**Hand-over after the visit to the restaurant group**

They run family restaurants, are short of floor staff, and want their guests entertained. They need an indoor food delivery robot in the shape of a waitress, in white and blue, that takes dishes from the kitchen to the table and comes back when the guest sends it. It speaks, has a friendly lit face, and staff choose the table by touch. We expect to build 120 a year. Price matters in the ordinary way: a middle-class product, neither a toy nor a showpiece.

What it must fit:
- Magnetic guide tape 30 to 50 mm wide, with a 125 kHz card in the floor at each table.
- Two of their catering pans at once, 388 x 284 mm over the rim and 40 mm deep. They go through the dishwasher; whatever holds them is wiped wet.
- Their 24 V chargers.

Targets:
- Load 5 kg in service, 7.5 kg at most. An 80 mm cup must stand in either pan.
- Pan rims between 750 and 1,200 mm high, for seated guests and standing staff.
- No wider than 620 mm, no taller than 1,650 mm, able to turn round in a 1,200 mm aisle.
- At most 65 kg, so that two people can lift it into a van.
- At least 0.6 m/s, and ten hours on a charge, driving half of the time.
- Floors are hard and without sills, but some have a 1:12 ramp. It must drive this loaded, and stand on it with the power off.
- After the emergency stop it halts within 0.4 m on the level.
- It stops for people in its way.
- Guests lean on things: 150 N down on the front edge of a full tray must not lift its back wheels, nor bend anything.
- Staff must be able to push it aside when it is switched off.

# The design

**A heavy tray, far out in front**

The brief pulls two ways. The aisle wants a narrow robot, and the guest wants the food held out. I put the centre of the pans 335 mm ahead of the wheel axis, so their front rim is at 477 mm. Turning about the midpoint of the wheels, the rack's front corners sweep √(198² + 473²) = 513 mm, a circle of 1,026 mm. The skirt is 556 mm across at its widest.

I take 57 kg for the robot, to be weighed, and 64.5 kg with the full 7.5 kg. The centre of mass comes out about 479 mm high and 39 mm ahead of the axle when loaded, also an estimate.

**Standing on five castors, driving on two sprung wheels**

Two driven wheels on the middle axis turn the robot on the spot. The simplest layout fixes them rigidly among the castors. At the foot of a 1:12 ramp, though, with castors touching 177 mm ahead and 173 mm behind, the middle stands 177 x 173 / 350 / 12 = 7.3 mm clear of the floor, and rigid wheels would spin. So each drive swings on a carrier, 5 degrees down and 4.5 up over a 100 mm arm: 8.7 and 7.8 mm at the wheel. Between such sprung wheels, a single castor at each end would let the trays roll from side to side, so castors stand at the corners.

The spring has 3.5 mm wire, 26 mm outside diameter and eight active coils, about 16.8 N/mm. Pressed from 76 to 68 mm it gives 134 N. It acts halfway along the arm, so 67 N reaches the tyre, and the drive's own weight brings that to about 87 N. The pivot lies ahead of the wheel at axle height, so pulling presses the tyre down: 65 N of pull adds 65 x 63.5 / 100 = 41 N.

The springs also take weight off the castors, and that counts when a guest leans. With four corner castors the front pair touches 150 mm ahead. What keeps the back down is 633 N x 0.111 m − 174 N x 0.150 m = 44 N m, and the tray's rim is 327 mm beyond: 135 N lifts the back. That fails. A fifth castor at the nose touches at 177 mm and gives 633 x 0.138 − 174 x 0.177 = 57 N m over 300 mm, or 188 N. It then carries 633 + 188 − 174 = 647 N, too much for a 40 kg castor, so all five are a 70 kg type with polyurethane treads. The two batteries, 12 kg together, stand 128 mm behind the axle for the same reason; on the axle they would move the centre of mass 24 mm forward and bring the figure back to about 138 N.

These sums include a 2 kg steel plate under the base plate, 170 mm behind the axle. Without it the back would lift at about 143 N on the corners of the front edge, where the robot tips over the line from the nose castor to a front one. The plate gives 2 x 9.81 x 0.347 = 6.8 of the 57 N m, and raises the corners to 143 x 57 / 50 = 163 N.

Seven aluminium posts under the base plate end 10 mm above the floor. They catch a harder push, and they guide the hem of the skirt, which hangs from the waist, with 2 mm of play.

**Torque, and stopping without power**

On the ramp the loaded robot pulls back with 633 / 12 = 53 N; rolling adds perhaps 12 N. On a 127 mm wheel that is 2.1 N m each. The 24 V, 25 W gear motors give 1.98 N m rated and 4.0 at the current limit, enough for a short ramp. At 111 rpm they reach 0.74 m/s, and I set 0.7 m/s for service.

Braking through the motor bridges needs power and working electronics, and shorted motors would creep on a ramp, so each motor also carries a spring-applied brake of 0.08 N m. Through 27:1 the pair holds 2 x 0.08 x 27 / 0.0635 = 68 N, above the ramp's 53 N. One relay cuts the motors and drops the brakes. A button on the back lifts them while it is held, also with the main switch off, and the open relay keeps the motors from braking as generators.

The gearhead's shaft should carry no wheel load. The axle therefore runs in two 6201 bearings in an aluminium block, and an Oldham coupling takes up the misalignment of the carrier's folded cheeks.

**Arms that only look soft**

Moving arms would need about 40 N m at the shoulders and do nothing that the brief asks for, so they are fixed. Nylon shells alone would creep under a standing load. Inside each arm runs a 20 x 2 mm steel tube, bolted through the shoulder to a steel bar on the column. Payload and rack, about 124 N, put 62 N x 0.32 m = 20 N m on each tube, and a centred lean adds 75 x 0.462 = 35 N m. Over 464 mm³ that is 119 MPa. With the lean at a front corner, one arm could see all of it or a little more, some 90 N m: 194 MPa in the plain tube and about 225 at its small welding vent. S235 would be close to its yield there, so the tubes are E355, which yields at 1.6 times the 225 MPa. A 16 x 1.5 tube has 227 mm³ and would bend even so.

The column is 40 x 40 x 2 tube. Some 119 N m from the rack gives 62 MPa at its weakest place, where a 26 mm cable hole leaves about 1,930 mm³. The rack's sides are 2.5 mm stainless sheet with folded ledges, polished for wiping. The pans lie loose, kept by horns at the ledge ends.

**Making 120 a year**

Injection tools for a skirt 820 mm high can't be paid back at this volume, and hand laminating costs hours on every shell. Skirt, torso, head and arms are rotomoulded in PA6, 3.5 to 4 mm thick, routed open, filled and painted. The process yields hollow closed shapes from simple tools, but sizes scatter. The joints must allow for that: foam at the shoulders, a sliding hem, sleeves in the elbows. Neck, hands, crown and chin guard are small and sculpted, so they are sintered in PA12 without tools. The hatch is vacuum-formed ABS, the visor draped acrylic.

Plates, carriers and most brackets are laser-cut and folded S235, powder coated. Pillars, axles and pins are turned; castor and pivot blocks are sawn from aluminium bar, the ballast plate from 90 x 16 steel flat, and all are drilled in jigs. Castors, motors, couplings, screen, sensors and batteries are bought.

**One loom up the column**

Two 12 V, 20 Ah lead-acid blocks in series store 480 Wh. I budget 49 W while driving: five hours take 245 Wh and leave 47 W for the five hours standing, more than the 36 W that the 12 V converter can deliver. Vents high in the skirt let gas and warm air out.

Two tape sensors sit 25 mm above the floor, with the card reader between them. Four ultrasonic heads look forward from the skirt. The loom climbs inside the column. Back cover, head and left arm each have a plug there, so each can be parted from the loom. The motor leads have slack at the carriers.

Assembly goes upward: drives, castors and ballast plate on the base plate, batteries, decks, column, then the skirt lowered over everything. Torso, arms, rack, screen, back cover and head follow. Batteries and the boards on the decks are reached through a 210 x 430 mm opening at the back.

**Check against the brief**

- Waitress's shape, in white and blue: met as drawn.
- Width 556 mm of 620, height about 1,500 mm of 1,650, turning circle 1,026 mm of 1,200: met.
- Mass: met by estimate at 57 kg of 65.
- Pans and load: rims at 865 and 1,060 mm, within 750 to 1,200, and 391 mm between the rack's sides for the 388 mm pans: met. The full load's 20 N m puts 43 MPa of 355 on each arm's tube: met. The tightest place over the lower pan's floor, under the forearms, leaves over 90 mm for the 80 mm cup: met.
- Speed 0.7 m/s against 0.6: met.
- Ten hours from 24 V: met on paper with new batteries; ageing, and what they give at a ten-hour discharge, to be tested.
- Ramp: 7.3 mm of wheel travel needed, 7.8 available; 68 N of holding against 53. Met where the tyres grip: standing nose down asks for a friction of 53 / (174 − 34) = 0.38. Climbing runs the motors just above their rating, so their heat is to be tested on the longest ramp.
- Emergency stop: 68 N slows 64.5 kg at 1.1 m/s², so 0.23 m plus some 0.07 m of delay. That is 0.30 m of the 0.4 on the level, if the floor gives the friction worked out below. Down the ramp it takes about a metre, so ramps are taken slowly: from a floor card a metre before each to another a metre past it, neither in the parts list yet, the controller must hold 0.3 m/s, for 0.3² / (2 x 0.24) = 0.19 m plus delay. That rests on the 15 N between 68 and 53, and braking takes 68 x 63.5 / 100 = 43 N off the tyres' 174 N, which asks for a friction of 68 / 131 = 0.52: brake torque and grip are to be tested, on the ramp and on the level.
- Leaning: met by estimate on the middle of the front edge, where the back lifts at 188 N. Not shown on its corners: 163 N is under a tenth above the 150, on an estimated mass. The robot must be weighed and its centre of mass found, and the ballast plate made heavier if that falls short. At 188 N the nose castor carries 647 N of its 687. One arm sees 225 MPa of its 355, and its 10 x 30 mm shoulder bar is twisted to 90,000 / 801 = 112 MPa of the 136 that S235 bears in shear; all three are to be tested.
- Stopping for people: missed at tray height, and to be tested for what stands in the beams. There is no bumper and nothing looks backward, so it only drives forward. An object at tray height close to the rack lies above the beams; two more range sensors on the rack's front edge, and one on each side for when it swings round in a turn, must cover it. Their sealed mounts, and the way of their leads through the arms to the controller, have to be worked out.
- Pushing aside when off: not shown while the batteries have some charge, as the gears' drag on top of some 12 N of rolling has to be measured, and must stay well under the 40 N that rock the robot; missed with dead ones, when the brakes stay on. They need a hand release too, worked from the back; how its pull reaches and lifts both brakes has to be worked out.
- Wet wiping: met for sheet, pans and screws, all stainless; the seals of the return button are to be tested, and those of the range sensors once they are on the rack.
- Tape, floor cards and chargers: sensors, reader and a 24 V socket are there; to be tested with the customer's own.
- Speech, lit face, choice of table and sending back: loudspeaker, face lamps, chest screen and return button are there; to be tested.
- Price: not costed; parts, moulds and hours have to be priced for 120 a year before release.

One more miss and one limit remain. About 40 N at shoulder height rocks the robot onto its posts. That can tip hot food over a guest, so a steady stand against such a push is missed: castors, posts and hem must move outward, for which the 620 mm leave 32 mm a side. Even all of it adds only (633 − 174) x 0.032 / 1.15 = 13 N, so hot dishes must also travel under lids; the manual has yet to say so, and the chest screen to ask for them when a table is chosen. How far the castors move, and what push would then topple it, has to be worked out and tested; ramps will ask for more wheel travel. And the 50 mm castors, chosen to swivel under the skirt, start over a step of less than 2 mm when loaded, so sills are out.

The model below doesn't yet have the range sensors on the rack, the brakes' hand release, or the wider stance with its wheel travel. All three hold up its release.

design.py (build123d, millimetres) builds the pieces and their assembly, and ends with product, the parts list, where each made piece names the folder of its shop programs. Its other words: bodies: what moves as one, the first standing still; joins: how the copies of a body hold; joints: a tree, each at 0 in the pose drawn; loose: taken away before the rest moves; stops: copies that meet at the end of a range; rolls: how it runs on the floor; springs: their two ends; cables: drawn only; order: each copy with the way it comes from, and how far; show: about six seconds of the product at work; along: threaded on before the wire is fixed; carries: the load of its use; yearly: how many are made in a year; spec: the ratings, loads, sizes and flows of such a product; drives: what moves each axis; tools: tool points with their payload; tolerances: datums, sizes and fits that matter, by piece. Part 1 of 4:

FILE: design.py
"""Waitress robot: a tape-guided base under a bell skirt, with fixed arms that hold a two-tier rack. It faces -y; its left is +x."""

import math
from functools import cache

from build123d import *


WALL, ARM_WALL, HEAD_WALL = 4, 3.5, 3.5
BOND, FORM_OVER = 0.2, 0.2  # glue line; what a formed and painted wall comes out over its size
CLEAR = {3: 3.4, 4: 4.5, 5: 5.5, 6: 6.6, 8: 9}  # clearance holes

# Skirt: radius, height
HEM_Z, WAIST_Z = 24, 845
HEM = [(265, HEM_Z), (271, 62), (276, 69)]
BELL = [(278, 105), (277, 140), (241, 400), (119, 790), (91, WAIST_Z)]  # on four tangent arcs
SONAR_Z, SONAR_ANGLES, SONAR_D, SONAR_L, SONAR_FACE = 534, (-50, -17, 17, 50), 19, 20, 4.5
CLIP, CLIP_BORE, CLIP_Z, CLIP_ANGLES = (16, 16, 13), 9, 590, (75, 135)  # they hold the skirt's leads along its wall, as far as the hatch
VENT_Z, VENT_PITCH, VENT_D = 768, (22, 25), 3  # three staggered columns high on the apron let the batteries' gas and the warm air out
MOUTH_R, DIAGONALS = 252, (45, 135, 225, 315)  # the open underside
HEM_STRIP, HEM_GAP = (9, 5), 0.4  # width, thickness; the gap at its ends
HATCH_AT, HATCH_LEAN, HATCH_HOLE, HATCH, HATCH_R, HATCH_T, HATCH_GAP = (0, 250, 345), 10, (210, 430), (270, 464), 35, 3, 0.3  # batteries and boards come out here
HATCH_SCREWS = [(180 + side * angle, z) for angle, z in ((26, 150), (28, 340), (35, 530)) for side in (1, -1)]  # angle, height
WAIST_BOLTS = [(side * x, y) for side in (1, -1) for x, y in ((28, -64), (38, 20))]  # under the screen opening and the neck opening

# Torso: height, half width, front, back, fullness
TORSO_MID = -10
TORSO = [(870, 84, -83, 82, 2), (895, 87, -84, 82, 2.1), (945, 101, -91, 91, 2.5), (1000, 117, -110, 97, 2.9), (1050, 128, -133, 99, 3.2), (1080, 133, -139, 99, 3.4),
         (1110, 146, -131, 98, 3.4), (1145, 158, -106, 92, 3.3), (1175, 160, -80, 80, 3.1), (1193, 150, -66, 69, 2.9), (1204, 116, -58, 62, 2.6), (1212, 76, -52, 58, 2.2), (1221, 52, -42, 48, 2)]
BAND_R, BAND_TOP, COLLAR_Z = 89, 888, 1212
NECK_OPENING, SHOULDER_GASKET = 102, (64, 92)
SHOULDER_X, SHOULDER_Y, SHOULDER_Z = 142, -15, 1148
SCREEN_AT, SCREEN_LEAN = (0, -86, 1136), 36
BEZEL, BEZEL_STEP, SCREEN_GLASS = (176, 126, 5), (152, 104, 1), (140, 84)  # a 6.5 inch touch panel
SCREEN_CASE, SCREEN_SCREWS, GASKET_T, GASKET_GAP = (162, 112, 25), (100, 16), 4, 2.7
GRILLE_AT, GRILLE_LEAN, GRILLE_D, GRILLE_PITCH, GRILLE_ROWS = (0, -120, 1020), 25, 4, (6, 5.2), (9, 10, 11, 10, 9)  # under the bust, behind the upper pan; a third of the cone's area is open
SPEAKER_FLANGE, SPEAKER_CONE, SPEAKER_CUT, SPEAKER_PITCH, SPEAKER_BACK = (70, 40, 1), (62, 33), (67, 35), (63, 33), 12
BACK_Y, BACK_Z, BACK_HOLE, BACK_COVER, BACK_SCREWS = 84, 1063, (110, 142), (144, 168, 3), (126, 122)
STOP_AT, SWITCH_AT, SOCKET_AT, RELEASE_AT = (-34, -20), (32, 26), (32, -26), (-34, 42)  # on the back cover
RELEASE_D, RELEASE_THREAD, RELEASE_DEEP, RELEASE_TAB, RELEASE_TABS = 19, 16, 30, 7, [(-4.75, 0), (0, 0), (4.75, 0)]  # 19 mm panel button that lifts the brakes
RELEASE_HEAD, RELEASE_BUTTON, RELEASE_TRAVEL, RELEASE_NUT, RELEASE_SEAT = (22, 2), (14.5, 3), 2.5, (22, 3), 2
XLR_HOLE, XLR_FLANGE, XLR_SCREWS = 24, (26, 31, 2), [(-9.5, 12), (9.5, -12)]  # XLR panel socket, D size

# Neck: height, half width, half depth
NECK_Y, NECK_R, NECK_WALL, MIC_Z, MIC_D = 4, 45, 2.4, 1243, 6
HEAD_Y, HEAD_Z, HEAD_FLOOR = -2, 1390, 1280
NECK = [(1188, 74, 51), (1204, 73, 51), (COLLAR_Z, 70, 50), (1218, 60, 49), (1227, 50, 47), (1243, NECK_R, NECK_R), (1265, NECK_R, NECK_R), (HEAD_FLOOR, 46, 46)]
NECK_SCREW_Z, NECK_SLOT, HEAD_BOLTS, HEAD_WAY = 1234, 4, [(32, 0), (-32, 0), (20, -20), (-20, -20)], (0, 26, 20)

# Head
HEAD_HALF, HEAD_DEEP, HEAD_UP, HEAD_DOWN, HEAD_FULL = 104, 107, 107, 121, 2.3
EAR_Z, EAR_X, EAR_TIP, EAR_ROOT, EAR_LONG, EAR_BLEND, EAR_DISC, EAR_LAMP_D = 1398, 122, 41, 54, 55, 10, (64, 2.5), 20
EAR_TAPE = 0.5  # foam tape lets the nylon swell under the acrylic disc
VISOR_Z, VISOR, VISOR_R, VISOR_T, VISOR_LAP, VISOR_TAPE = 1374, (146, 114), 30, 2.5, 6, 0.8
TRIM_T, BROW = 2.2, 4  # the crown stands proud by this, and by the brow at the front
CROWN_EDGE = [(-130, 1432), (-84, 1432), (-26, 1463), (40, 1476), (130, 1478), (130, 1520), (-130, 1520)]  # y, z
FRINGE, FRINGE_T, FRINGE_BROW = [(-76, 1436), (-40, 1437), (0, 1444), (25, 1455), (20, 1478), (8, 1496), (0, 1520)], 1.6, 7  # x, z: the lock that sweeps over her right brow from the parting
CHIN_EDGE = [(-130, 1316), (-62, 1316), (-38, 1311), (-34, HEAD_FLOOR + 1), (-130, HEAD_FLOOR + 1)]
CHIN = [(1280, 7, 9), (1289, 5, 9), (1293, 5, 13), (1296, 5, 10.5), (1306, 7, 16), (1317, 3, 5)]  # height, proud at the sides and at the front: a rib, and a crest over it
FACE_BOARD, FACE_CORNER, FACE_Z, FACE_Y, FACE_HOLES, FACE_POST = (126, 94), 24, VISOR_Z, -36, [(side * 21, y) for side in (1, -1) for y in (-22, -2)], 20
FACE_BRACKET_T = 4
EYE_X, EYE_UP, EYE_STEP, SMILE_DOWN, SMILE_STEP = 34, 31, 6, 41, (6, 3)
EYES = [[(side * (EYE_X + EYE_STEP * (k - 3.5)), EYE_UP - EYE_STEP * abs(k - 3.5)) for k in range(8)] for side in (1, -1)]
SMILE = [(SMILE_STEP[0] * u, SMILE_STEP[1] * abs(u) - SMILE_DOWN) for u in range(-3, 4)]
FACE_DOTS = EYES[0] + EYES[1] + SMILE
# Blue lamps light an opal sheet evenly from behind; a light pipe brings each white lamp through it, as a dot of the eyes or the smile
DIFFUSER_Z, DIFFUSER_T, PIPE, PIPE_HEAD = 19.5, 3, (4, 19), (5, 1)
FRAME_WALL, FRAME_PLAY, FRAME_LEDGE, FRAME_TAB, FRAME_BARB = 1.4, 0.3, 2, (12, 15), (0.6, 2.5)  # the frame snaps over the board; barb: catch, lead-in

# Arms: height, inner side, outer side, half depth
ELBOW, ELBOW_R = (147, SHOULDER_Y, 866), 37
FOREARM_RISE, FOREARM_TOE, FOREARM_LONG, WRIST_R = 27, 6, 234, 29
UPPER_ARM = [(934, 110, 184, 37), (990, 120, 192, 36), (1050, 128, 197, 35), (1100, 125, 199, 36), (1140, 116, 199, 38), (1166, 110, 196, 37), (1184, 112, 184, 31), (1194, 120, 167, 21), (1198, 130, 150, 9)]
# Hands: distance ahead of the wrist, height over it, half width, half thickness, tilt, fullness
PALM = [(0, 0, WRIST_R, WRIST_R, FOREARM_RISE, 2), (25, 10, 31, 27.5, 18, 2.2), (55, 18, 37, 21, 8, 2.6), (90, 24.5, 40, 14.5, 0, 3), (112, 29, 39, 10, 0, 3), (120, 30.5, 36, 7.5, 0, 3)]
FINGERS, FINGER_R, HAND_WALL = [(-25, 54), (-8.5, 62), (8.5, 57), (25, 44)], 6.5, 2  # across, length
CORE_D, CORE_WALL, CORE_BEND, CORE_TOE, CORE_CORNER_Z, CORE_VENT, BAR = 20, 2, 40, 8, 874, (3, 40), 20  # steel core of the arm
ARM_FLOAT = 1.5  # between the arm's wall and the steel, for the scatter of the moulding
CORE_X = SHOULDER_X + ARM_WALL + ARM_FLOAT + BAR / 2
PALM_BLOCK, PALM_SCREWS, SHOULDER_PITCH, ARM_WAY, ARM_WAY_Y = 44, (14, 34), 50, 12, 21.5
LAP_TAPER, ELBOW_LAP, ELBOW_OPEN, WRIST_LAP = 1.3, 9, 36, 15  # a sleeve in the elbow and a spigot in the wrist line the shells up and carry the glue

# Rack
RACK_HALF, RACK_Y, RACK_DEEP, RACK_T, LEDGE, HORN = 198, -335, 276, 2.5, 12, (22, 6)
TIE = (4, 8)  # two flat bars under the lower pan's rim join the side frames
LOWER_RIM, UPPER_RIM = 865, 1060
PAN, PAN_RIM, PAN_R, PAN_T, PAN_SLOPE = (388, 284, 40), 9, 28, 0.8, 20  # a catering pan of the nominal size 40 x 30
ARCH_FOOT, ARCH_TOP, ARCH_HALF = 893, 977, 112
EYELET_Z, EYELET_PITCH, EYELET_D = 1008, 198, 10  # a round hole over each corner window
BEARER_Z, BEARER_T, BEARER_WIDE, BEARER_TAB, RACK_SCREW_Z, RACK_PITCH = 1012, 3, 150, 32, 995, 104
BUTTON_Z, BUTTON_BOX, BUTTON_SCREWS, BUTTON_SOCKET_L = 1016, (76, 22), [(side * 26, 20) for side in (1, -1)], 10
CUP, CUPS_AT = (70, 48, 80), [(-68, -330), (76, -330)]
CORE_LEG = (BEARER_Z - BAR / 2 - CORE_CORNER_Z) / math.sin(math.radians(FOREARM_RISE))

# Chassis
BASE_Z, BASE_T, BASE_R, WHEEL_SLOT = 100, 4, 247, (224, 80, 122)  # slot, open to the rim: middle, width, length
FLOOR_Z = BASE_Z + BASE_T
CASTOR_H, CASTOR_D, CASTOR_TRAIL, CASTOR_PITCH = 70, 50, 23, 48
FRONT_CASTOR, REAR_CASTOR, NOSE_CASTOR = (100, -173), (128, 150), (0, -200)  # as far out as they can swivel; three stand in front, against the weight of the rack
CASTORS = [(side * x, y) for x, y in (FRONT_CASTOR, REAR_CASTOR) for side in (1, -1)] + [NOSE_CASTOR]
CASTOR_BLOCK = (60, 60, BASE_Z - CASTOR_H)
# The skirt hangs from the waist and slides on seven posts, which take a knock on its hem, and meet the floor before the robot can tip
HEM_POST, HEM_POST_TOP, HEM_POST_Z, HEM_POST_R, HEM_POST_ANGLES = 28, (22, 15), 10, 236, (30, 90, 150, 215, 255, 285, 325)
TAP_DEEP = {4: 10, 5: 13, 6: 16, 8: 18}  # blind threads
PILLAR_D, STUD_L, PILLARS = 16, 30, [(x, y) for y in (-112, 112) for x in (112, -112)]
DECK_Z, DECK_T, DECK_R, TOP_Z, TOP_T, TOP_W, TOP_NOTCH = 330, 4, 190, 430, 4, 256, (170, 36)
SHELF_Z = DECK_Z + DECK_T
WAY_D, WAYS, REAR_WAY = 20, [(100, -45), (-100, -45)], (-135, 76)  # grommet holes
SHEET_T = 2  # brackets, battery box and strap
BATTERY, BATTERY_Y, BOX_H, BOX_PLAY, PAD_T, BOX_SCREWS = (77, 181, 167), 128, 30, 2, 3, (124, 100)  # 12 V 20 Ah blocks, far back against the weight of the rack
LINER = (3, 20)  # foam round the batteries takes up the scatter of their sizes
BATTERY_Z = FLOOR_Z + SHEET_T + PAD_T
STRAP_Y, STRAP_HALF, STRAP_W, STRAP_FOOT, STRAP_PAD_T, STRAP_SQUEEZE = REAR_CASTOR[1], 83, 30, 20, 10, 3.3
TAPE_SENSOR, TAPE_Y, TAPE_Z, TAPE_PITCH, TAPE_BRACKET = (160, 25, 20), 92, 25, 80, (110, 26)
READER, READER_AT, READER_POST = (84, 40, 18), (0, 48), (12, 53)
BALLAST, BALLAST_Y, BALLAST_SCREWS = (180, 90, 16), 170, (80, 60)  # 2 kg that keep the back down when a guest leans on a corner of the tray

# Column and shoulders
COLUMN, COLUMN_WALL, COLUMN_Y, COLUMN_TOP, COLUMN_WAY = 40, 2, 20, 1250, 26
FLANGE, FLANGE_T, FLANGE_PITCH, LOOM_D, WAIST_R, WAIST_T = 130, 6, 96, 32, 78, 6
WELD_GAP = 0.5  # a side, for the scatter of raw tube
COLUMN_FOOT = TOP_Z + TOP_T + FLANGE_T
COLUMN_EXITS = [((0, 1, 0), 975), ((0, 1, 0), 1105), ((0, -1, 0), 1030)]  # loom, head's lead, screen's lead; each passes its plugs
PLUG_Z, PLUGS, ARM_PLUG = 1030, {"cover": (-6, (20, 14, 34)), "head": (11, (10, 14, 34))}, (10, 56)  # on the column, behind the back cover: x, size
YOKE, YOKE_PITCH, YOKE_TAPS, POCKET = (150, 12, 40), 24, (34, 64), (16, 2, 6)  # pocket: from the middle, depth, corner
SHOULDER_BAR, SHOULDER_BAR_X, END_PLATE = (10, 30), 22, (74, 8)
NUT_BAR, NECK_PLATE = (30, 10, 40), (28, 4, 30)  # nut bar: width, thickness, reach below the shoulders
YOKE_HALF = CORE_X - BAR / 2 - END_PLATE[1]

# Wheel drive, along x from the middle
WHEEL_D, WHEEL_W, TRACK, RIM_D, RIM_T, HUB_WEB, BOSS_D, BOSS_L = 127, 32, 430, 107, 5, 6, 26, 18
HUB_HOLES = (16, 32, 6)  # diameter, radius, count
AXLE_Z = WHEEL_D / 2
MOTOR_X, MOTOR_D, GEAR_L, CAN_L, ENCODER_L, MOTOR_BOSS, MOTOR_PCD = 140, 45, 42, 62, 14, 26, 35
BRAKE_D, BRAKE_L = 38, 18
BRAKE_X = MOTOR_X - GEAR_L - CAN_L - ENCODER_L
SHAFT_D, SHAFT_FLAT, SHAFT_L, COUPLING_X, COUPLING_D, COUPLING_HUB = 10, 4, 20, MOTOR_X + 10, 25, 10
TONGUE, TONGUE_TURN = (5, 3.5), 45  # Oldham coupling: width, height; its sliding disc takes up the offset and tilt that the carrier's bent cheeks leave
CARRIER_W, CARRIER_T, CARRIER_LOW, CARRIER_HIGH, CARRIER_TAIL, CARRIER_NOSE = 50, 4, 35.5, 27.5, 36, 14
CARRIER_X, CARRIER_INNER = MOTOR_X + CARRIER_W / 2, 20  # the inner cheek is lower, so that it clears the punch
PIVOT_Y, PIN_D, PIN_HEAD, PIVOT_BLOCK, PIVOT_PITCH, BUSH = -100, 10, (14, 3), (39, 30, 50), 22, (12, 10, 18, 1)
CLIP_GROOVE = (8, 1.05, CARRIER_W + 1.2)  # DIN 6799 8: diameter, width, distance from the pin's head, with room for the carrier's bends and coat
DROOP, BUMP = 5, 4.5  # degrees: the tyres keep to the floor at the foot and the crest of a 1:12 ramp
SPRING_Y, SPRING_D, SPRING_WIRE, SPRING_COILS, SPRING_FREE = -50, 26, 3.5, 8, 76
SEAT_Z = AXLE_Z - CARRIER_LOW + CARRIER_T
POST_NECK, POST_SLOT, BUMP_GAP, DROOP_GAP, BUFFER = 9, 17, 4.4, 5.1, (17, 2)
POST_STEP, POST_END = SEAT_Z + BUMP_GAP + BUFFER[1], SEAT_Z - CARRIER_T - DROOP_GAP - BUFFER[1]
BEARING, RACE_D, SPACER_L, SPACER_PLAY = (12, 32, 10), 18.4, 8, 0.2  # 6201, seat 32 H7
BLOCK_X, BLOCK_D, BLOCK_FLANGE, BLOCK_PCD, BLOCK_PILOT, BLOCK_L, BLOCK_LIP = MOTOR_X + CARRIER_W, 44, (68, 6), 56, 3.5, 31, 26
BEARING_X = BLOCK_X - 1
CIRCLIP_X, CIRCLIP = BEARING_X + 2 * BEARING[2] + SPACER_L, (33.7, 1.3)  # DIN 472 32 x 1.2
HUB_X = CIRCLIP_X + SPACER_L
AXLE_X, AXLE_END, COLLAR = COUPLING_X + 2 * COUPLING_HUB, HUB_X + BOSS_L - 0.5, (16, 6)
SEAT_OVER, HUB_PLAY, PIN_PLAY, PILOT_PLAY = 0.008, 0.02, 0.04, 0.04  # on the diameter: 12 k6 in the bearings, 12 F7 in the hub, 10 e8 in the bushes, motor and block in the carrier
SEAT_BAND = (0.001, 0.012)  # the limits of 12 k6
KEY, KEY_X, KEY_SUNK, KEYWAY_TOP = (4, 10), HUB_X + 8, 2.5, 7.8  # DIN 6885 A 4 x 4

# Boards and units on the decks, facing the hatch
BOARD_T, STANDOFF = 1.6, 8
CONTROLLER, CONTROLLER_Z, CONTROLLER_HOLES = (144, 100), 496, (134, 90)
BRACKET_W, BRACKET_TOE, BRACKET_Y = 150, 56, 88  # the controller's bracket, under the rear bolts of the column's flange
DRIVER, DRIVERS_AT, DRIVER_HOLES = (50, 64), [(154, 30), (-154, 30)], (41, 55)
SOCKETS = {"supply": (-50, 41), "coil": (-32, 41), "screen": (-14, 41), "face": (4, 41), "button": (22, 41), "stop": (40, 41),
           "left driver": (63, 24), "left encoder": (63, 8), "front tape": (63, -8), "radio": (63, -24),
           "right driver": (-63, 24), "right encoder": (-63, 8), "rear tape": (-63, -8), "reader": (-63, -24),
           "sonar 1": (-40, -41), "sonar 2": (-20, -41), "voice": (0, -41), "sonar 3": (20, -41), "sonar 4": (40, -41)}
DRIVER_SOCKETS = {"supply": (0, 24), "motor": (0, -23), "signal": (17, 0), "relay": (-17, -9)}
FACE_SOCKETS = {"loom": (0, -12), "left ear": (46, -18), "right ear": (-46, -18)}
RAIL_Y, RAIL, RAIL_PITCH = 150, (170, 35, 7.5), 154  # EN 60715 top-hat rail
RAIL_UNITS = {"Fuse holder": (-57, 18, 58), "Charge fuse holder": (-37, 18, 58), "Circuit breaker": (-17, 18, 68), "Motor relay": (16, 45, 62), "Terminal block": (54, 27, 42)}  # x, width, height
MODULES = {"Converter": ((-97, 52), (44, 32, 22)), "Voice module": ((97, 48), (50, 40, 16)), "Radio receiver": ((97, -32), (44, 30, 14))}  # lengthwise on the top deck
UNIT_SHOULDER, TERMINAL_Y, TERMINAL_PITCH = 36, 30, 9
EAR_OUT, EAR_T = 7, 3  # a module's fixing ears

LOW = (Align.CENTER, Align.CENTER, Align.MIN)
HIGH = (Align.CENTER, Align.CENTER, Align.MAX)
SIDES = (1, -1)


def sin(degrees):
    return math.sin(math.radians(degrees))


def cos(degrees):
    return math.cos(math.radians(degrees))


def tan(degrees):
    return math.tan(math.radians(degrees))


def eased(rows, count):
    """Rows at even steps, on curves that pass through the given ones and never overshoot them."""
    steps = [math.dist(a, b) for a, b in zip(rows, rows[1:])]
    rates = [[(v - u) / h for u, v in zip(a, b)] for a, b, h in zip(rows, rows[1:], steps)]
    slopes = [rates[0], *([2 * p * q / (p + q) if p * q > 0 else 0 for p, q in zip(a, b)] for a, b in zip(rates, rates[1:])), rates[-1]]
    out = []
    for i in range(count):
        s, k = i * sum(steps) / (count - 1), 0
        while k < len(steps) - 1 and s > steps[k]:
            s, k = s - steps[k], k + 1
        t, h = s / steps[k], steps[k]
        out.append([(1 + 2 * t) * (1 - t) ** 2 * a + t * (1 - t) ** 2 * h * p + t * t * (3 - 2 * t) * b + t * t * (t - 1) * h * q for a, b, p, q in zip(rows[k], rows[k + 1], slopes[k], slopes[k + 1])])
    return out


def ring(at, half, front, back, full=2, count=32):
    """Points round a section in the plane at. full: 2 is an ellipse, 3 and more is squarer."""
    points = []
    for k in range(count):
        u, v = -sin(360 * k / count), cos(360 * k / count)
        reach = (abs(u) ** full + abs(v) ** full) ** (-1 / full)
        points.append(at.from_local_coords((half * u * reach, (back if v > 0 else front) * v * reach, 0)))
    return points


def skin(rings, wall=0, past=(0, 0)):
    """The solid through rings of points, or the room one wall inside it. past: how far each flat end moves out."""
    wires, last = [], len(rings) - 1
    for k, points in enumerate(rings):
        count, moved = len(points), []
        for j, point in enumerate(points):
            around = points[(j + 1) % count] - points[j - 1]
            along = rings[min(k + 1, last)][j] - rings[max(k - 1, 0)][j]
            moved.append(point - around.cross(along).normalized() * wall)
        if k in (0, last):
            axis = (points[count // 4] - points[0]).cross(points[count // 2] - points[0]).normalized()
            shift = past[1] if k else -past[0]
            moved = [q + axis * (shift - (q - points[0]).dot(axis)) for q in moved]
        wires.append(Wire([Edge.make_spline(moved, periodic=True, parameters=list(range(count + 1)))]))
    return Solid.make_loft(wires)


def level(x, y, z):
    return Plane((x, y, z), (1, 0, 0), (0, 0, 1))


def upright(x=0, y=0, z=0, facing=(0, -1, 0)):
    """A plane that looks along facing, with its y up."""
    return Plane((x, y, z), Vector(0, 0, 1).cross(Vector(facing)), facing)


# ---- The skin, from which the shells are cut

def bell_line():
    with BuildLine(mode=Mode.PRIVATE) as line:
        arc = ThreePointArc(HEM[-1], *BELL[:2])
        for end in BELL[2:]:
            arc = TangentArc(arc @ 1, end, tangent=arc % 1)
    return line.wire()


@cache
def bell(wall=0):
    """The skirt as a solid, or the room one wall inside it."""
    with BuildPart() as body:
        with BuildSketch(Plane.XZ) as profile:
            with BuildLine():
                Polyline((0, HEM_Z), *HEM)
                add(bell_line())
                Polyline(BELL[-1], (0, WAIST_Z), (0, HEM_Z))
            make_face()
            fillet([v for v in profile.vertices() if (round(v.X), round(v.Y)) in HEM + BELL[-1:]], 7.5)
            if wall:
                mirror(about=Plane.YZ)
                offset(amount=-wall)
                split(bisect_by=Plane.YZ)
        wide = lambda edge: edge.geom_type == GeomType.CIRCLE and edge.radius > MOUTH_R  # its circle crosses the axis, so it revolves as a spline
        revolve(Face(Wire([Edge.make_spline(e.positions([0, 0.5, 1]), [e % 0, e % 1]) if wide(e) else e for e in profile.sketch.edges()])), Axis.Z)
    return body.part.rotate(Axis.Z, 20)


@cache
def on_skirt(angle, z):
    """The plane that touches the skirt at that height, so many degrees round from the front."""
    arc = next(edge for edge in bell_line().edges() if edge.bounding_box().min.Y <= z <= edge.bounding_box().max.Y)
    rise = z - arc.arc_center.Y
    out = math.sqrt(arc.radius ** 2 - rise ** 2)
    return upright(*Vector(arc.arc_center.X + out, 0, z).rotate(Axis.Z, angle - 90), Vector(out, 0, rise).rotate(Axis.Z, angle - 90))


def sonar_frame(angle):
    """On the skirt, looking level."""
    return upright(*on_skirt(angle, SONAR_Z).origin, (sin(angle), -cos(angle), 0))


SCREEN = upright(*SCREEN_AT, (0, -cos(SCREEN_LEAN), sin(SCREEN_LEAN)))


@cache
def bodice(wall=0):
    """The torso as a solid: a loft with flats for screen, shoulders, neck and back cover, on the waist band."""
    rings = [ring(level(0, TORSO_MID, z), half, TORSO_MID - front, back - TORSO_MID, full, 40) for z, half, front, back, full in eased(TORSO, 38)]
    with BuildPart() as body:
        add(skin(rings, wall))
        for flat in (SCREEN, level(0, 0, COLLAR_Z), upright(y=BACK_Y, facing=(0, 1, 0)), *(upright(side * (SHOULDER_X - GASKET_GAP), facing=(side, 0, 0)) for side in SIDES)):
            split(bisect_by=flat.offset(-wall), keep=Keep.BOTTOM)
        with BuildSketch(Plane.XZ) as band:
            with BuildLine():
                Polyline((0, WAIST_Z + wall), (BAND_R - wall, WAIST_Z + wall), (BAND_R - wall, BAND_TOP - 4 - wall / 4), (BAND_R - 12 - wall, BAND_TOP + 16 - wall / 2), (0, BAND_TOP + 16 - wall / 2), close=True)
            make_face()
            fillet(band.vertices().group_by(Axis.Y)[0].sort_by(Axis.X)[-1], 6 - wall)
        revolve(axis=Axis.Z)
    return body.part


@cache
def skull(wall=0, brow=0):
    """The head without its ears, or the surface one wall inside it; brow swells the front."""
    rings = []
    for k in range(25):
        u, v = cos(-76 + 6.7 * k), sin(-76 + 6.7 * k)
        reach = (u ** HEAD_FULL + abs(v) ** HEAD_FULL) ** (-1 / HEAD_FULL)
        z = HEAD_Z + (HEAD_UP if v > 0 else HEAD_DOWN) * v * reach
        rings.append(ring(level(0, HEAD_Y, z), HEAD_HALF * u * reach, (HEAD_DEEP + brow) * u * reach, HEAD_DEEP * u * reach, HEAD_FULL))
    return skin(rings, wall, (-wall, -wall))


@cache
def helmet(wall=0):
    """The head as a solid, with its ear pods blended in, and the flat that stands on the neck."""
    with BuildPart() as body:
        add(skull(wall))
        split(bisect_by=level(0, 0, HEAD_FLOOR + wall), keep=Keep.TOP)
        for side in SIDES:
            with BuildPart(upright(side * (EAR_X - wall), HEAD_Y, EAR_Z, (side, 0, 0))) as pod:
                Cone(EAR_ROOT - wall, EAR_TIP - wall + (EAR_ROOT - EAR_TIP) * wall / EAR_LONG, EAR_LONG - wall, align=HIGH)
                fillet(pod.edges().filter_by(GeomType.CIRCLE).sort_by(SortBy.RADIUS)[0], 6 - wall)
        roots = [edge for edge in body.edges().filter_by(GeomType.BSPLINE) if all(abs(at.X) > EAR_X - EAR_LONG for at in edge.positions([0, 0.5]))]
        fillet(roots, EAR_BLEND + wall)
    return body.part


def forearm_frame(side):
    """From the elbow, z along the forearm and y up."""
    return upright(side * ELBOW[0], *ELBOW[1:], (-side * sin(FOREARM_TOE) * cos(FOREARM_RISE), -cos(FOREARM_TOE) * cos(FOREARM_RISE), sin(FOREARM_RISE)))


def mitre(side):
    """The elbow's seam, looking at the forearm."""
    return upright(side * ELBOW[0], *ELBOW[1:], (forearm_frame(side).z_dir - Vector(0, 0, 1)).normalized())


@cache
def upper_arm(wall=0):
    """The left upper arm as moulded: a ball at the elbow, a flat at the shoulder."""
    x, y, z = ELBOW
    ball = [(z - ELBOW_R * cos(a), x - ELBOW_R * sin(a), x + ELBOW_R * sin(a), ELBOW_R * sin(a)) for a in range(15, 91, 15)]
    rings = [ring(level((inner + outer) / 2, y, h), (outer - inner) / 2, deep, deep, count=24) for h, inner, outer, deep in eased(ball + UPPER_ARM, 46)]
    with BuildPart() as body:
        add(skin(rings, wall, (-wall, -wall)))
        with BuildSketch(Plane.XZ):
            flat = SHOULDER_X + wall
            Polygon((flat - 40, SHOULDER_Z - 220), (flat, SHOULDER_Z - 48), (flat, SHOULDER_Z + 70), (flat - 60, SHOULDER_Z + 70), align=None)
        extrude(amount=60, both=True, mode=Mode.SUBTRACT)
    return body.part


@cache
def forearm(wall=0):
    """The forearm as moulded, along z from the elbow: closed by a ball at each end."""
    elbow, wrist = ELBOW_R - wall, WRIST_R - wall
    with BuildPart() as body:
        with BuildSketch(Plane.XZ):
            with BuildLine():
                RadiusArc((0, -elbow), (elbow, 0), -elbow)
                Line((elbow, 0), (elbow, 65))
                Spline((elbow, 65), (wrist, FOREARM_LONG), tangents=[(0, 1), (0, 1)])
                RadiusArc((wrist, FOREARM_LONG), (0, FOREARM_LONG + wrist), -wrist)
                Line((0, FOREARM_LONG + wrist), (0, -elbow))
            make_face()
        revolve(axis=Axis.Z)
    return body.part


def wrist_frame(side):
    """Level, at the wrist, with -y along the hand."""
    return Pos(forearm_frame(side).from_local_coords((0, 0, FOREARM_LONG))) * Rot(Z=-side * FOREARM_TOE)


def palm(wall=0):
    rings = [ring(upright(0, -ahead, up, (0, -cos(tilt), sin(tilt))), half, thick, thick, full, 24) for ahead, up, half, thick, tilt, full in eased(PALM, 12)]
    return skin(rings, wall, (1 if wall else 0, -wall))


def core_frame(side):
    """At the corner of the arm's core, z along its lower leg."""
    return upright(side * CORE_X, SHOULDER_Y, CORE_CORNER_Z, (-side * sin(CORE_TOE) * cos(FOREARM_RISE), -cos(CORE_TOE) * cos(FOREARM_RISE), sin(FOREARM_RISE)))


def palm_frame(side):
    """Level, at the front end of the arm's core, with -y along the palm block."""
    return Pos(core_frame(side).from_local_coords((0, 0, CORE_LEG))) * Rot(Z=-side * CORE_TOE)


def grid(size, at=(0, 0)):
    return [(at[0] + u * size[0] / 2, at[1] + v * size[1] / 2) for u in SIDES for v in SIDES]


def circled(radius, angles=DIAGONALS):
    return [(radius * cos(a), radius * sin(a)) for a in angles]


def rounded(size, radius):
    with BuildSketch(mode=Mode.PRIVATE) as shape:
        RectangleRounded(size[0], size[1], radius)
    return shape.sketch


# ---- Shells

BACK = upright(0, BACK_Y, BACK_Z, (0, 1, 0))
FACE = upright(0, HEAD_Y, VISOR_Z)
NECK_SEAT = upright(0, COLUMN_Y + COLUMN / 2 + 6, NECK_SCREW_Z, (0, 1, 0))
REAR = upright(*HATCH_AT, (0, cos(HATCH_LEAN), sin(HATCH_LEAN)))
FACE_HOLE = rounded([v - 2 * VISOR_LAP for v in VISOR], VISOR_R - VISOR_LAP)
SCREEN_HOLE = rounded([v + 1 for v in SCREEN_CASE], 6.5)
COLUMN_HOLE = rounded((COLUMN + 8, COLUMN + 8), 7)
NECK_HOLE = SlotOverall(NECK_OPENING, COLUMN + 8)
SHOULDER_HOLE = Rot(Z=90) * SlotOverall(END_PLATE[0] + 1.5 * BOND, BAR + 1.5 * BOND)
YOKE_HOLE = Rot(Z=90) * SlotOverall(END_PLATE[0] + 6, BAR + 5)  # the torso may be a little too long or too short
VENTS = [(VENT_PITCH[0] * u, VENT_PITCH[1] * (v - 1.25 - abs(u) / 2)) for u in (-1, 0, 1) for v in range(4)]
GRILLE = upright(*GRILLE_AT, (0, -cos(GRILLE_LEAN), -sin(GRILLE_LEAN)))
GRILLE_HOLES = [(GRILLE_PITCH[0] * (k - (count - 1) / 2), GRILLE_PITCH[1] * (row - len(GRILLE_ROWS) // 2)) for row, count in enumerate(GRILLE_ROWS) for k in range(count)]
SPEAKER = GRILLE.offset(-SPEAKER_BACK)


def shoulder(side):
    return upright(side * SHOULDER_X, SHOULDER_Y, SHOULDER_Z, (side, 0, 0))


def ear(side):
    return upright(side * EAR_X, HEAD_Y, EAR_Z, (side, 0, 0))


def make_skirt():
    with BuildPart() as skirt:
        add(bell())
        add(bell(WALL), mode=Mode.SUBTRACT)
        with Locations((0, 0, HEM_Z)):
            Cylinder(MOUTH_R, 2 * WALL + 2, mode=Mode.SUBTRACT)
        extrude(level(0, COLUMN_Y, WAIST_Z) * COLUMN_HOLE, amount=WALL + 1, both=True, mode=Mode.SUBTRACT)
        extrude(REAR * rounded(HATCH_HOLE, HATCH_R - 10), amount=100, both=True, mode=Mode.SUBTRACT)
        with Locations(*[(x, y, WAIST_Z) for x, y in WAIST_BOLTS]):
            Cylinder(4, 3 * WALL, mode=Mode.SUBTRACT)
        with Locations(*[sonar_frame(angle) for angle in SONAR_ANGLES]):
            Cylinder(SONAR_D / 2, 5 * WALL, mode=Mode.SUBTRACT)
        with Locations(on_skirt(0, VENT_Z)), Locations(*VENTS):
            Cylinder(VENT_D / 2, 4 * WALL, mode=Mode.SUBTRACT)
        with Locations(*[on_skirt(*at) for at in HATCH_SCREWS]):
            Cylinder(2.5, 3 * WALL, mode=Mode.SUBTRACT)  # M4 inserts
    return skirt.part


HATCH_SEATS = [Plane(REAR.location.inverse() * on_skirt(*at).offset(HATCH_GAP + HATCH_T).location) for at in HATCH_SCREWS]


def make_hatch():
    """Its outline about the origin, its outside toward +z."""
    with BuildPart() as hatch:
        add(REAR.to_local_coords(bell(-HATCH_GAP - HATCH_T)))
        add(REAR.to_local_coords(bell(-HATCH_GAP)), mode=Mode.SUBTRACT)
        extrude(rounded(HATCH, HATCH_R), amount=120, both=True, mode=Mode.INTERSECT)
        with Locations(*HATCH_SEATS):
            Cylinder(2.5, 4 * HATCH_T, mode=Mode.SUBTRACT)
    return hatch.part


def make_speaker_mount():
    """No thicker than its screws need, so that little air lies between cone and grille."""
    with BuildPart() as mount:
        with BuildSketch(SPEAKER):
            RectangleRounded(*[v + 10 for v in SPEAKER_PITCH], 5)
            SlotOverall(*SPEAKER_CUT, mode=Mode.SUBTRACT)
            add(discs((2.2, grid(SPEAKER_PITCH))), mode=Mode.SUBTRACT)
        extrude(amount=SPEAKER_BACK)
        add(bodice(WALL + BOND / 4), mode=Mode.INTERSECT)  # its front follows the torso's inside
    return mount.part


def make_torso():
    with BuildPart() as torso:
        add(bodice())
        add(bodice(WALL), mode=Mode.SUBTRACT)
        windows = [level(0, COLUMN_Y, WAIST_Z) * COLUMN_HOLE, level(0, COLUMN_Y, COLLAR_Z) * NECK_HOLE, SCREEN * SCREEN_HOLE, BACK * rounded(BACK_HOLE, 15)]
        windows += [shoulder(side).offset(-GASKET_GAP) * YOKE_HOLE for side in SIDES] + [shoulder(1).offset(-GASKET_GAP) * discs((ARM_WAY, [(ARM_WAY_Y, 0)]))]
        for window in windows:
            extrude(window, amount=WALL + 1, both=True, mode=Mode.SUBTRACT)
        with Locations(*[(x, y, WAIST_Z) for x, y in WAIST_BOLTS]):
            Cylinder(4, 3 * WALL, mode=Mode.SUBTRACT)
        with Locations(BACK), GridLocations(*BACK_SCREWS, 2, 2):
            Cylinder(2.5, 3 * WALL, mode=Mode.SUBTRACT)  # M4 inserts
        with Locations(GRILLE), Locations(*GRILLE_HOLES):
            Cylinder(GRILLE_D / 2, 4 * WALL, mode=Mode.SUBTRACT)
    return torso.part


def make_back_cover():
    with BuildPart() as cover:
        with BuildSketch():
            RectangleRounded(*BACK_COVER[:2], 20)
            with GridLocations(*BACK_SCREWS, 2, 2):
                Circle(CLEAR[4] / 2, mode=Mode.SUBTRACT)
            for at, d in ((STOP_AT, 22.3), (SWITCH_AT, 20.2), (SOCKET_AT, XLR_HOLE), (RELEASE_AT, RELEASE_D + 0.2)):  # 22 mm stop button, 20 mm rocker, XLR socket, 19 mm button
                with Locations(at):
                    Circle(d / 2, mode=Mode.SUBTRACT)
            with Locations(SOCKET_AT), Locations(*XLR_SCREWS):
                Circle(CLEAR[3] / 2, mode=Mode.SUBTRACT)
        extrude(amount=BACK_COVER[2])
    return cover.part


def make_neck():
    rings = [ring(level(0, NECK_Y, z), half, deep, deep) for z, half, deep in eased(NECK, 16)]
    socket = COLUMN + 0.6
    socket_y = COLUMN_Y - (socket - COLUMN) / 2  # its screw clamps its back to the column
    with BuildPart() as inside:
        with BuildSketch(level(0, socket_y, COLLAR_Z)):
            RectangleRounded(socket + 4, socket + 4, 6)
            with Locations((0, -socket / 2 - 20), (0, socket / 2)):
                Rectangle(12, 40)  # webs that carry the microphone and the screw
        extrude(amount=COLUMN_TOP - COLLAR_Z)
        add(skin(rings, NECK_WALL / 2, (0, -1)), mode=Mode.INTERSECT)
    with BuildPart(mode=Mode.PRIVATE) as chest:
        with Locations((0, 0, COLLAR_Z)):
            Box(200, 200, 60, align=HIGH)
        split(bisect_by=SCREEN.offset(BOND), keep=Keep.BOTTOM)
    with BuildPart() as neck:
        add(skin(rings))
        add(skin(rings, NECK_WALL, (1, -WALL)), mode=Mode.SUBTRACT)
        add(inside.part)
        add(chest.part, mode=Mode.SUBTRACT)  # the bib reaches down to the screen
        extrude(level(0, socket_y, COLLAR_Z - 1) * rounded((socket, socket), 3.5), amount=COLUMN_TOP - COLLAR_Z + 2, mode=Mode.SUBTRACT)
        with Locations(upright(0, NECK_Y - NECK_R - 2, MIC_Z)):
            Cylinder(MIC_D / 2 + 0.1, 14, align=HIGH, mode=Mode.SUBTRACT)
        with Locations((0, NECK_Y - NECK_R + 21, MIC_Z - 4)):
            Box(12, 26, 20, align=LOW, mode=Mode.SUBTRACT)  # room for its lead
        for wide, deep in ((CLEAR[4], -7), (8.4, 10)):  # a slot, so that the neck seats on the torso
            with BuildSketch(NECK_SEAT):
                SlotCenterToCenter(NECK_SLOT, wide, rotation=90)
            extrude(amount=deep, mode=Mode.SUBTRACT)
        with BuildSketch(level(0, 0, HEAD_FLOOR)):
            with Locations(*HEAD_BOLTS):
                Circle(CLEAR[4] / 2)
            with Locations(HEAD_WAY[:2]):
                Circle(HEAD_WAY[2] / 2)
        extrude(amount=-WALL - 1, mode=Mode.SUBTRACT)
    return neck.part


def make_head():
    with BuildPart() as head:
        add(helmet())
        add(helmet(HEAD_WALL), mode=Mode.SUBTRACT)
        extrude(FACE * FACE_HOLE, amount=HEAD_DEEP + 5, mode=Mode.SUBTRACT)
        with Locations(*[ear(side) for side in SIDES]):
            Cylinder(EAR_LAMP_D / 2, 3 * HEAD_WALL, mode=Mode.SUBTRACT)
        with BuildSketch(level(0, 0, HEAD_FLOOR)):
            with Locations(*HEAD_BOLTS):
                Circle(CLEAR[4] / 2)
            with Locations(HEAD_WAY[:2]):
                Circle(HEAD_WAY[2] / 2)
        extrude(amount=HEAD_WALL + 1, both=True, mode=Mode.SUBTRACT)
    return head.part


def head_trim(edge, outside):
    """A raised cap on the head, bounded from the side by edge."""
    with BuildPart() as trim:
        with BuildSketch(Plane.YZ):
            Polygon(*edge, align=None)
        extrude(amount=HEAD_HALF + 20, both=True)
        add(outside, mode=Mode.INTERSECT)
    return trim.part


def make_crown():
    with BuildPart(mode=Mode.PRIVATE) as fringe:
        with BuildSketch(Plane.XZ):
            with BuildLine():
                Spline(*FRINGE[:4])
                Spline(*FRINGE[3:])
                Polyline(FRINGE[-1], (-HEAD_HALF, FRINGE[-1][1]), (-HEAD_HALF, FRINGE[0][1]), FRINGE[0])
            make_face()
        extrude(amount=HEAD_DEEP + 30, both=True)
        add(head_trim(CROWN_EDGE, skull(-BOND - TRIM_T - FRINGE_T, BROW + FRINGE_BROW)), mode=Mode.INTERSECT)
    with BuildPart() as crown:
        add(head_trim(CROWN_EDGE, skull(-BOND - TRIM_T, BROW)))
        add(fringe.part)
        add(skull(-BOND), mode=Mode.SUBTRACT)
    return crown.part


def make_chin_guard():
    wires = []
    for z, side, front in CHIN:
        reach = (1 - ((HEAD_Z - z) / HEAD_DOWN) ** HEAD_FULL) ** (1 / HEAD_FULL)
        points = ring(level(0, HEAD_Y, z), HEAD_HALF * reach + side, HEAD_DEEP * reach + front, HEAD_DEEP * reach, HEAD_FULL)
        wires.append(Wire([Edge.make_spline(points, periodic=True, parameters=list(range(len(points) + 1)))]))
    with BuildPart() as guard:
        add(head_trim(CHIN_EDGE, Solid.make_loft(wires, ruled=True)))
        add(skull(-BOND), mode=Mode.SUBTRACT)
    return guard.part


def make_visor():
    with BuildPart() as visor:
        extrude(FACE * rounded(VISOR, VISOR_R), amount=HEAD_DEEP + 10)
        add(skull(-VISOR_TAPE - VISOR_T), mode=Mode.INTERSECT)
        add(skull(-VISOR_TAPE), mode=Mode.SUBTRACT)
    return visor.part


def make_visor_tape():
    """It seals the visor, and is cut through to reach the face board."""
    with BuildPart() as tape:
        extrude(FACE * (rounded([v - 1 for v in VISOR], VISOR_R - 0.5) - FACE_HOLE), amount=HEAD_DEEP + 10)
        add(skull(-VISOR_TAPE), mode=Mode.INTERSECT)
        add(skull(), mode=Mode.SUBTRACT)
    return tape.part


def face_outline(by):
    """The face board's outline, moved outward."""
    return rounded([v + 2 * by for v in FACE_BOARD], FACE_CORNER + by)


def make_face_diffuser():
    with BuildPart() as diffuser:
        with BuildSketch():
            add(face_outline(0))
            add(discs((PIPE[0] + BOND, FACE_DOTS)), mode=Mode.SUBTRACT)
        extrude(amount=DIFFUSER_T)
    return diffuser.part


def make_diffuser_frame():
    """The board's back at z = 0. One ledge stands on the board and one carries the diffuser; a tab in each side catches behind the board."""
    (catch, lead_in), (wide, long) = FRAME_BARB, FRAME_TAB
    hook = -FRAME_PLAY / 2
    foot = hook - lead_in
    with BuildPart() as frame:
        extrude(Pos(Z=foot) * (face_outline(FRAME_PLAY + FRAME_WALL) - face_outline(FRAME_PLAY)), amount=DIFFUSER_Z + DIFFUSER_T - foot)
        for z in (BOARD_T, DIFFUSER_Z - FRAME_WALL):
            extrude(Pos(Z=z) * (face_outline(FRAME_WALL) - face_outline(-FRAME_LEDGE)), amount=FRAME_WALL)
        for k, turn in enumerate(range(0, 360, 90)):
            edge = FACE_BOARD[k % 2] / 2
            with BuildSketch(Plane.XZ.rotated((0, 0, turn))):
                Polygon((edge + FRAME_PLAY, foot), (edge + FRAME_PLAY, hook), (edge - catch, hook), (edge - catch, hook - catch), align=None)
            extrude(amount=wide / 2, both=True)
            with Locations(Rot(Z=turn)), Locations(*[(edge, side * (wide + 1) / 2, foot) for side in SIDES]):
                Box(3 * FRAME_LEDGE, 1, long, align=LOW, mode=Mode.SUBTRACT)
    return frame.part


def make_ear_disc():
    with BuildPart() as disc:
        Cylinder(EAR_DISC[0] / 2, EAR_DISC[1], align=LOW)
    return disc.part


def make_ear_tape():
    return tube(EAR_DISC[0] - 1, EAR_LAMP_D + 4, EAR_TAPE)


@cache
def make_left_upper_arm():
    with BuildPart() as arm:
        add(upper_arm())
        add(upper_arm(ARM_WALL), mode=Mode.SUBTRACT)
        split(bisect_by=mitre(1), keep=Keep.BOTTOM)
        for window in (SHOULDER_HOLE, discs((ARM_WAY, [(ARM_WAY_Y, 0)]))):
            extrude(shoulder(1) * window, amount=ARM_WALL + 1, both=True, mode=Mode.SUBTRACT)
    return arm.part


def make_right_upper_arm():
    with BuildPart() as arm:
        add(mirror(make_left_upper_arm(), Plane.YZ, mode=Mode.PRIVATE))
    return arm.part


ELBOW_SEAM = Plane(forearm_frame(1).location.inverse() * mitre(1).location)


def make_forearm():
    with BuildPart() as arm:
        add(forearm())
        add(forearm(ARM_WALL), mode=Mode.SUBTRACT)
        split(bisect_by=ELBOW_SEAM, keep=Keep.TOP)
        split(bisect_by=Plane.XY.offset(FOREARM_LONG), keep=Keep.BOTTOM)
    return arm.part


def elbow_section(r):
    """The room in the elbow's seam: round at the back of the elbow, drawn out into its crook."""
    with BuildSketch(mode=Mode.PRIVATE) as section:
        with BuildLine():
            CenterArc((0, 0), r, 180, 180)
            EllipticalCenterArc((0, 0), r, r / sin(45 - FOREARM_RISE / 2), arc_size=180)
        make_face()
    return section.sketch


def make_elbow_sleeve():
    """The seam at z = 0. It is open toward the crook, so that it goes round the core, and springs to the mouldings' bore."""
    r = ELBOW_R - ARM_WALL - BOND
    with BuildPart() as sleeve:
        loft([Pos(Z=z) * elbow_section(r - LAP_TAPER * abs(z) / ELBOW_LAP) for z in (-ELBOW_LAP, 0, ELBOW_LAP)])
        extrude(elbow_section(r - 2 * LAP_TAPER), amount=ELBOW_LAP, both=True, mode=Mode.SUBTRACT)
        split(bisect_by=upright(y=ELBOW_OPEN), keep=Keep.TOP)
    return sleeve.part


def finger(root, tip):
    with BuildPart(mode=Mode.PRIVATE) as bone:
        with BuildSketch(Plane(root, x_dir=Vector(tip) - Vector(root), z_dir=(Vector(tip) - Vector(root)).cross(Vector(1, 1, 3)))):
            with Locations((math.dist(root, tip) / 2, 0)):
                SlotCenterToCenter(math.dist(root, tip), 2 * FINGER_R)
            split(bisect_by=Plane.XZ)
        revolve(axis=Axis(root, Vector(tip) - Vector(root)))
    return bone.part


@cache
def make_left_hand():
    knuckle, up = PALM[-1][:2]
    block, wrist = wrist_frame(1).inverse() * palm_frame(1), upright(facing=(0, -cos(FOREARM_RISE), sin(FOREARM_RISE)))
    r = WRIST_R - ARM_WALL - BOND
    bore = r - HAND_WALL
    with BuildPart(mode=Mode.PRIVATE) as spigot:
        add(turned([(bore, -WRIST_LAP), (r - HAND_WALL / 2, -WRIST_LAP), (r, 0), (WRIST_R - 1, 0), (WRIST_R - 1, HAND_WALL), (bore, HAND_WALL)]))
        with Locations((0, 0, -1)), PolarLocations(r, 2, 30, 240):
            Box(10, 2, WRIST_LAP, align=HIGH, mode=Mode.SUBTRACT)  # its tongues give to the forearm's bore
        with Locations((CORE_X - ELBOW[0] - 6, 0, 0)):
            Box(BAR + 6, 2 * WRIST_R, 3 * WRIST_LAP, align=(Align.CENTER, Align.MAX, Align.CENTER), mode=Mode.SUBTRACT)  # the palm block passes here
    with BuildPart() as hand:
        add(palm())
        for across, length in FINGERS:
            add(finger((across, 8 - knuckle, up), (1.15 * across, -knuckle - length, up + 2)))
        add(finger((-28, -62, 22), (-56, -104, up + 2)))  # thumb
        add(palm(HAND_WALL), mode=Mode.SUBTRACT)
        add(wrist.location * spigot.part)
        with BuildSketch(Plane(block) * Plane.YZ):  # the palm block slides up this slot
            Polygon((-PALM_BLOCK - 1, BAR / 2 + 2), (-PALM_BLOCK - 1, -BAR / 2), (8, -BAR / 2), (22, BAR / 2 + 2), align=None)
        extrude(amount=BAR / 2 + BOND, both=True, mode=Mode.SUBTRACT)
        with Locations(upright(38, -88, 24, (1, 0, 0))):
            Cylinder(ARM_WAY / 2, 14, mode=Mode.SUBTRACT)  # way out for the button's lead and for powder
    return hand.part


def make_right_hand():
    with BuildPart() as hand:
        add(mirror(make_left_hand(), Plane.YZ, mode=Mode.PRIVATE))
    return hand.part

# ---- Frame

def folded(points, thick, plane):
    """The section of a folded sheet: points run along its middle, and each square bend has one thickness as its inner radius."""
    middle = [Vector(*point) for point in points]
    lefts = [Vector(0, 0, 1).cross((b - a).normalized()) * (thick / 2) for a, b in zip(middle, middle[1:])]
    shifts = [lefts[0], *(a + b for a, b in zip(lefts, lefts[1:])), lefts[-1]]
    section = Face(Wire.make_polygon([p + s for p, s in zip(middle, shifts)] + [p - s for p, s in zip(middle, shifts)][::-1]))
    for corner, shift, a, b in zip(middle[1:], shifts[1:], lefts, lefts[1:]):
        inward = shift if a.cross(b).Z > 0 else -shift
        for at, radius in ((corner + inward, thick), (corner - inward, 2 * thick)):
            section = section.fillet_2d(radius, [section.vertices().sort_by_distance(at)[0]])
    return plane * section


PIVOT_BOLTS = [(side * CARRIER_X + u * PIVOT_PITCH / 2, PIVOT_Y) for side in SIDES for u in SIDES]
POSTS = [(side * CARRIER_X, SPRING_Y) for side in SIDES]
CASTOR_BOLTS = [at for castor in CASTORS for at in grid((CASTOR_PITCH, CASTOR_PITCH), castor)]
TAPE_BOLTS = [(u * TAPE_PITCH / 2, way * (TAPE_Y - 16)) for way in (-1, 1) for u in SIDES]
READER_BOLTS = [(READER_AT[0] + u * (READER[0] / 2 + EAR_OUT), READER_AT[1]) for u in SIDES]
STRAP_BOLTS = [(u * (STRAP_HALF + STRAP_FOOT - 8), STRAP_Y) for u in SIDES]
BOX_BOLTS = grid(BOX_SCREWS, (0, BATTERY_Y))
BALLAST_BOLTS = grid(BALLAST_SCREWS, (0, BALLAST_Y))
HEM_POSTS = circled(HEM_POST_R, HEM_POST_ANGLES)
BASE_TAPS = {4: READER_BOLTS + TAPE_BOLTS + BOX_BOLTS + STRAP_BOLTS + BALLAST_BOLTS}
DRIVER_POSTS = [at for driver in DRIVERS_AT for at in grid(DRIVER_HOLES, driver)]
RAIL_BOLTS = [(u * RAIL_PITCH / 2, RAIL_Y) for u in SIDES]
MODULE_BOLTS = [(x, y + u * (size[0] / 2 + EAR_OUT)) for (x, y), size in MODULES.values() for u in SIDES]
DECK_TAPS, TOP_TAPS = {3: DRIVER_POSTS, 4: RAIL_BOLTS}, {4: MODULE_BOLTS}
YOKE_BOLTS, BAR_BOLTS = [(0, u * YOKE_PITCH / 2) for u in SIDES], [(side * x, 0) for side in SIDES for x in YOKE_TAPS]
FLANGE_BOLTS = grid((FLANGE_PITCH, FLANGE_PITCH), (0, COLUMN_Y))
REAR_BOLTS, FRONT_BOLTS = FLANGE_BOLTS[::2], FLANGE_BOLTS[1::2]


def discs(*holes):
    """Round holes, given as (diameter, places), as one sketch."""
    return Sketch([Face(Wire.make_circle(d / 2, level(x, y, 0))) for d, places in holes for x, y in places])


def make_base_plate():
    with BuildPart() as plate:
        with BuildSketch():
            Circle(BASE_R)
            with GridLocations(2 * WHEEL_SLOT[0], 0, 2, 1):
                RectangleRounded(*WHEEL_SLOT[1:], 6, mode=Mode.SUBTRACT)
            add(discs((CLEAR[6], CASTOR_BOLTS + PIVOT_BOLTS), (CLEAR[8], PILLARS + POSTS + HEM_POSTS), (WAY_D, WAYS + [REAR_WAY]), *BASE_TAPS.items()), mode=Mode.SUBTRACT)
        extrude(amount=BASE_T)
    return plate.part


def make_castor_block():
    with BuildPart() as block:
        Box(*CASTOR_BLOCK, align=LOW)
        with GridLocations(CASTOR_PITCH, CASTOR_PITCH, 2, 2):
            Hole(CLEAR[6] / 2)
    return block.part


def make_hem_post():
    """Its top at z = 0. The cone leads the skirt's mouth on."""
    r, (top, cone), long = HEM_POST / 2, HEM_POST_TOP, BASE_Z - HEM_POST_Z
    with BuildPart() as post:
        add(turned([(0, 0), (top / 2, 0), (r, -cone), (r, 2 - long), (r - 2, -long), (0, -long)]))
        Hole(4, TAP_DEEP[8])  # M8
    return post.part


def pillar(long):
    """A round post with an M8 thread in each end."""
    with BuildPart() as body:
        Cylinder(PILLAR_D / 2, long, align=LOW)
        chamfer(body.edges().filter_by(GeomType.CIRCLE), 0.5)
        Cylinder(4, TAP_DEEP[8], align=LOW, mode=Mode.SUBTRACT)
        with Locations((0, 0, long)):
            Cylinder(4, TAP_DEEP[8], align=HIGH, mode=Mode.SUBTRACT)
    return body.part


def make_lower_pillar():
    return pillar(DECK_Z - FLOOR_Z)


def make_upper_pillar():
    return pillar(TOP_Z - SHELF_Z)


def make_middle_deck():
    with BuildPart() as deck:
        with BuildSketch():
            Circle(DECK_R)
            add(discs((CLEAR[8], PILLARS), (WAY_D, WAYS), *DECK_TAPS.items()), mode=Mode.SUBTRACT)
        extrude(amount=DECK_T)
    return deck.part


def make_top_deck():
    with BuildPart() as deck:
        with BuildSketch():
            RectangleRounded(TOP_W, TOP_W, 18)
            with Locations((0, TOP_W / 2)):
                RectangleRounded(TOP_NOTCH[0], 2 * TOP_NOTCH[1], 10, mode=Mode.SUBTRACT)  # the controller's leads go down here
            add(discs((CLEAR[8], PILLARS + FLANGE_BOLTS), (LOOM_D, [(0, COLUMN_Y)]), *TOP_TAPS.items()), mode=Mode.SUBTRACT)
        extrude(amount=TOP_T)
    return deck.part


CONTROL = Plane((0, BRACKET_Y, CONTROLLER_Z), (1, 0, 0), (0, 1, 0))


def make_controller_bracket():
    """From the top of the column's flange."""
    web, high = BRACKET_Y - SHEET_T / 2, CONTROLLER_Z - COLUMN_FOOT
    with BuildPart() as bracket:
        extrude(folded([(BRACKET_TOE, SHEET_T / 2), (web, SHEET_T / 2), (web, high + CONTROLLER[1] / 2 + 3)], SHEET_T, Plane.YZ), amount=BRACKET_W / 2, both=True)
        extrude(discs((CLEAR[8], REAR_BOLTS)), amount=SHEET_T, mode=Mode.SUBTRACT)
        extrude(upright(0, BRACKET_Y, high) * discs((3, grid(CONTROLLER_HOLES))), amount=SHEET_T, mode=Mode.SUBTRACT)  # M3
    return bracket.part


def make_column_flange():
    with BuildPart() as flange:
        with BuildSketch():
            RectangleRounded(FLANGE, FLANGE, 12)
            add(discs((CLEAR[8], grid((FLANGE_PITCH, FLANGE_PITCH))), (LOOM_D + 3, [(0, 0)])), mode=Mode.SUBTRACT)
        extrude(amount=FLANGE_T)
    return flange.part


def box_tube(side, wall):
    with BuildSketch(mode=Mode.PRIVATE) as section:
        RectangleRounded(side, side, 2 * wall)
        RectangleRounded(side - 2 * wall, side - 2 * wall, wall, mode=Mode.SUBTRACT)
    return section.sketch


def make_column():
    with BuildPart() as column:
        extrude(box_tube(COLUMN, COLUMN_WALL), amount=COLUMN_TOP - COLUMN_FOOT)
        with Locations(upright(z=SHOULDER_Z - COLUMN_FOOT)), Locations(*YOKE_BOLTS):
            Cylinder(CLEAR[8] / 2, COLUMN, align=LOW, mode=Mode.SUBTRACT)
        with Locations(*[upright(z=z - COLUMN_FOOT, facing=way) for way, z in COLUMN_EXITS]):
            Cylinder(COLUMN_WAY / 2, COLUMN, align=LOW, mode=Mode.SUBTRACT)
        with Locations(upright(z=NECK_SCREW_Z - COLUMN_FOOT, facing=(0, 1, 0))):
            Cylinder(CLEAR[4] / 2, COLUMN, align=LOW, mode=Mode.SUBTRACT)
    return column.part


def make_nut_bar():
    """Inside the column's front wall, from under the shoulders to its mouth. Its face at y = 0, the shoulders at z = 0."""
    wide, thick, below = NUT_BAR
    with BuildPart() as bar:
        with Locations((0, thick / 2, -below)):
            Box(wide, thick, COLUMN_TOP - SHOULDER_Z + below, align=LOW)
        with Locations(upright()), Locations(*YOKE_BOLTS):
            Hole(4)  # M8
    return bar.part


def make_neck_nut_plate():
    """Inside the column's rear wall, with its thread at the origin."""
    wide, thick, long = NECK_PLATE
    with BuildPart() as plate:
        with BuildSketch():
            with Locations((0, COLUMN_TOP - NECK_SCREW_Z - long / 2)):
                RectangleRounded(wide, long, 1)
            Circle(2, mode=Mode.SUBTRACT)  # M4
        extrude(amount=thick)
    return plate.part


def make_waist_plate():
    with BuildPart() as plate:
        with BuildSketch():
            Circle(WAIST_R)
            with Locations((0, COLUMN_Y + WELD_GAP)):  # it is tacked against the column's front
                RectangleRounded(COLUMN + 2 * WELD_GAP, COLUMN + 2 * WELD_GAP, 3, mode=Mode.SUBTRACT)
            add(discs((6, WAIST_BOLTS)), mode=Mode.SUBTRACT)  # M6
        extrude(amount=WAIST_T)
    return plate.part


def make_shoulder_centre():
    """Its back at y = 0, on the column. Its two bolts, one over the other, take the moment of the rack; a pocket at each end guides an arm's bar."""
    (long, thick, high), (start, deep, corner) = YOKE, POCKET
    with BuildPart() as block:
        Box(*YOKE, align=(Align.CENTER, Align.MAX, Align.CENTER))
        with BuildSketch(upright(y=-thick)), GridLocations(2 * start + long, 0, 2, 1):
            RectangleRounded(long, SHOULDER_BAR[1] + 0.2, corner)
        extrude(amount=-deep, mode=Mode.SUBTRACT)
        extrude(upright() * discs((CLEAR[8], YOKE_BOLTS), (8, BAR_BOLTS)), amount=thick, mode=Mode.SUBTRACT)  # M8
    return block.part
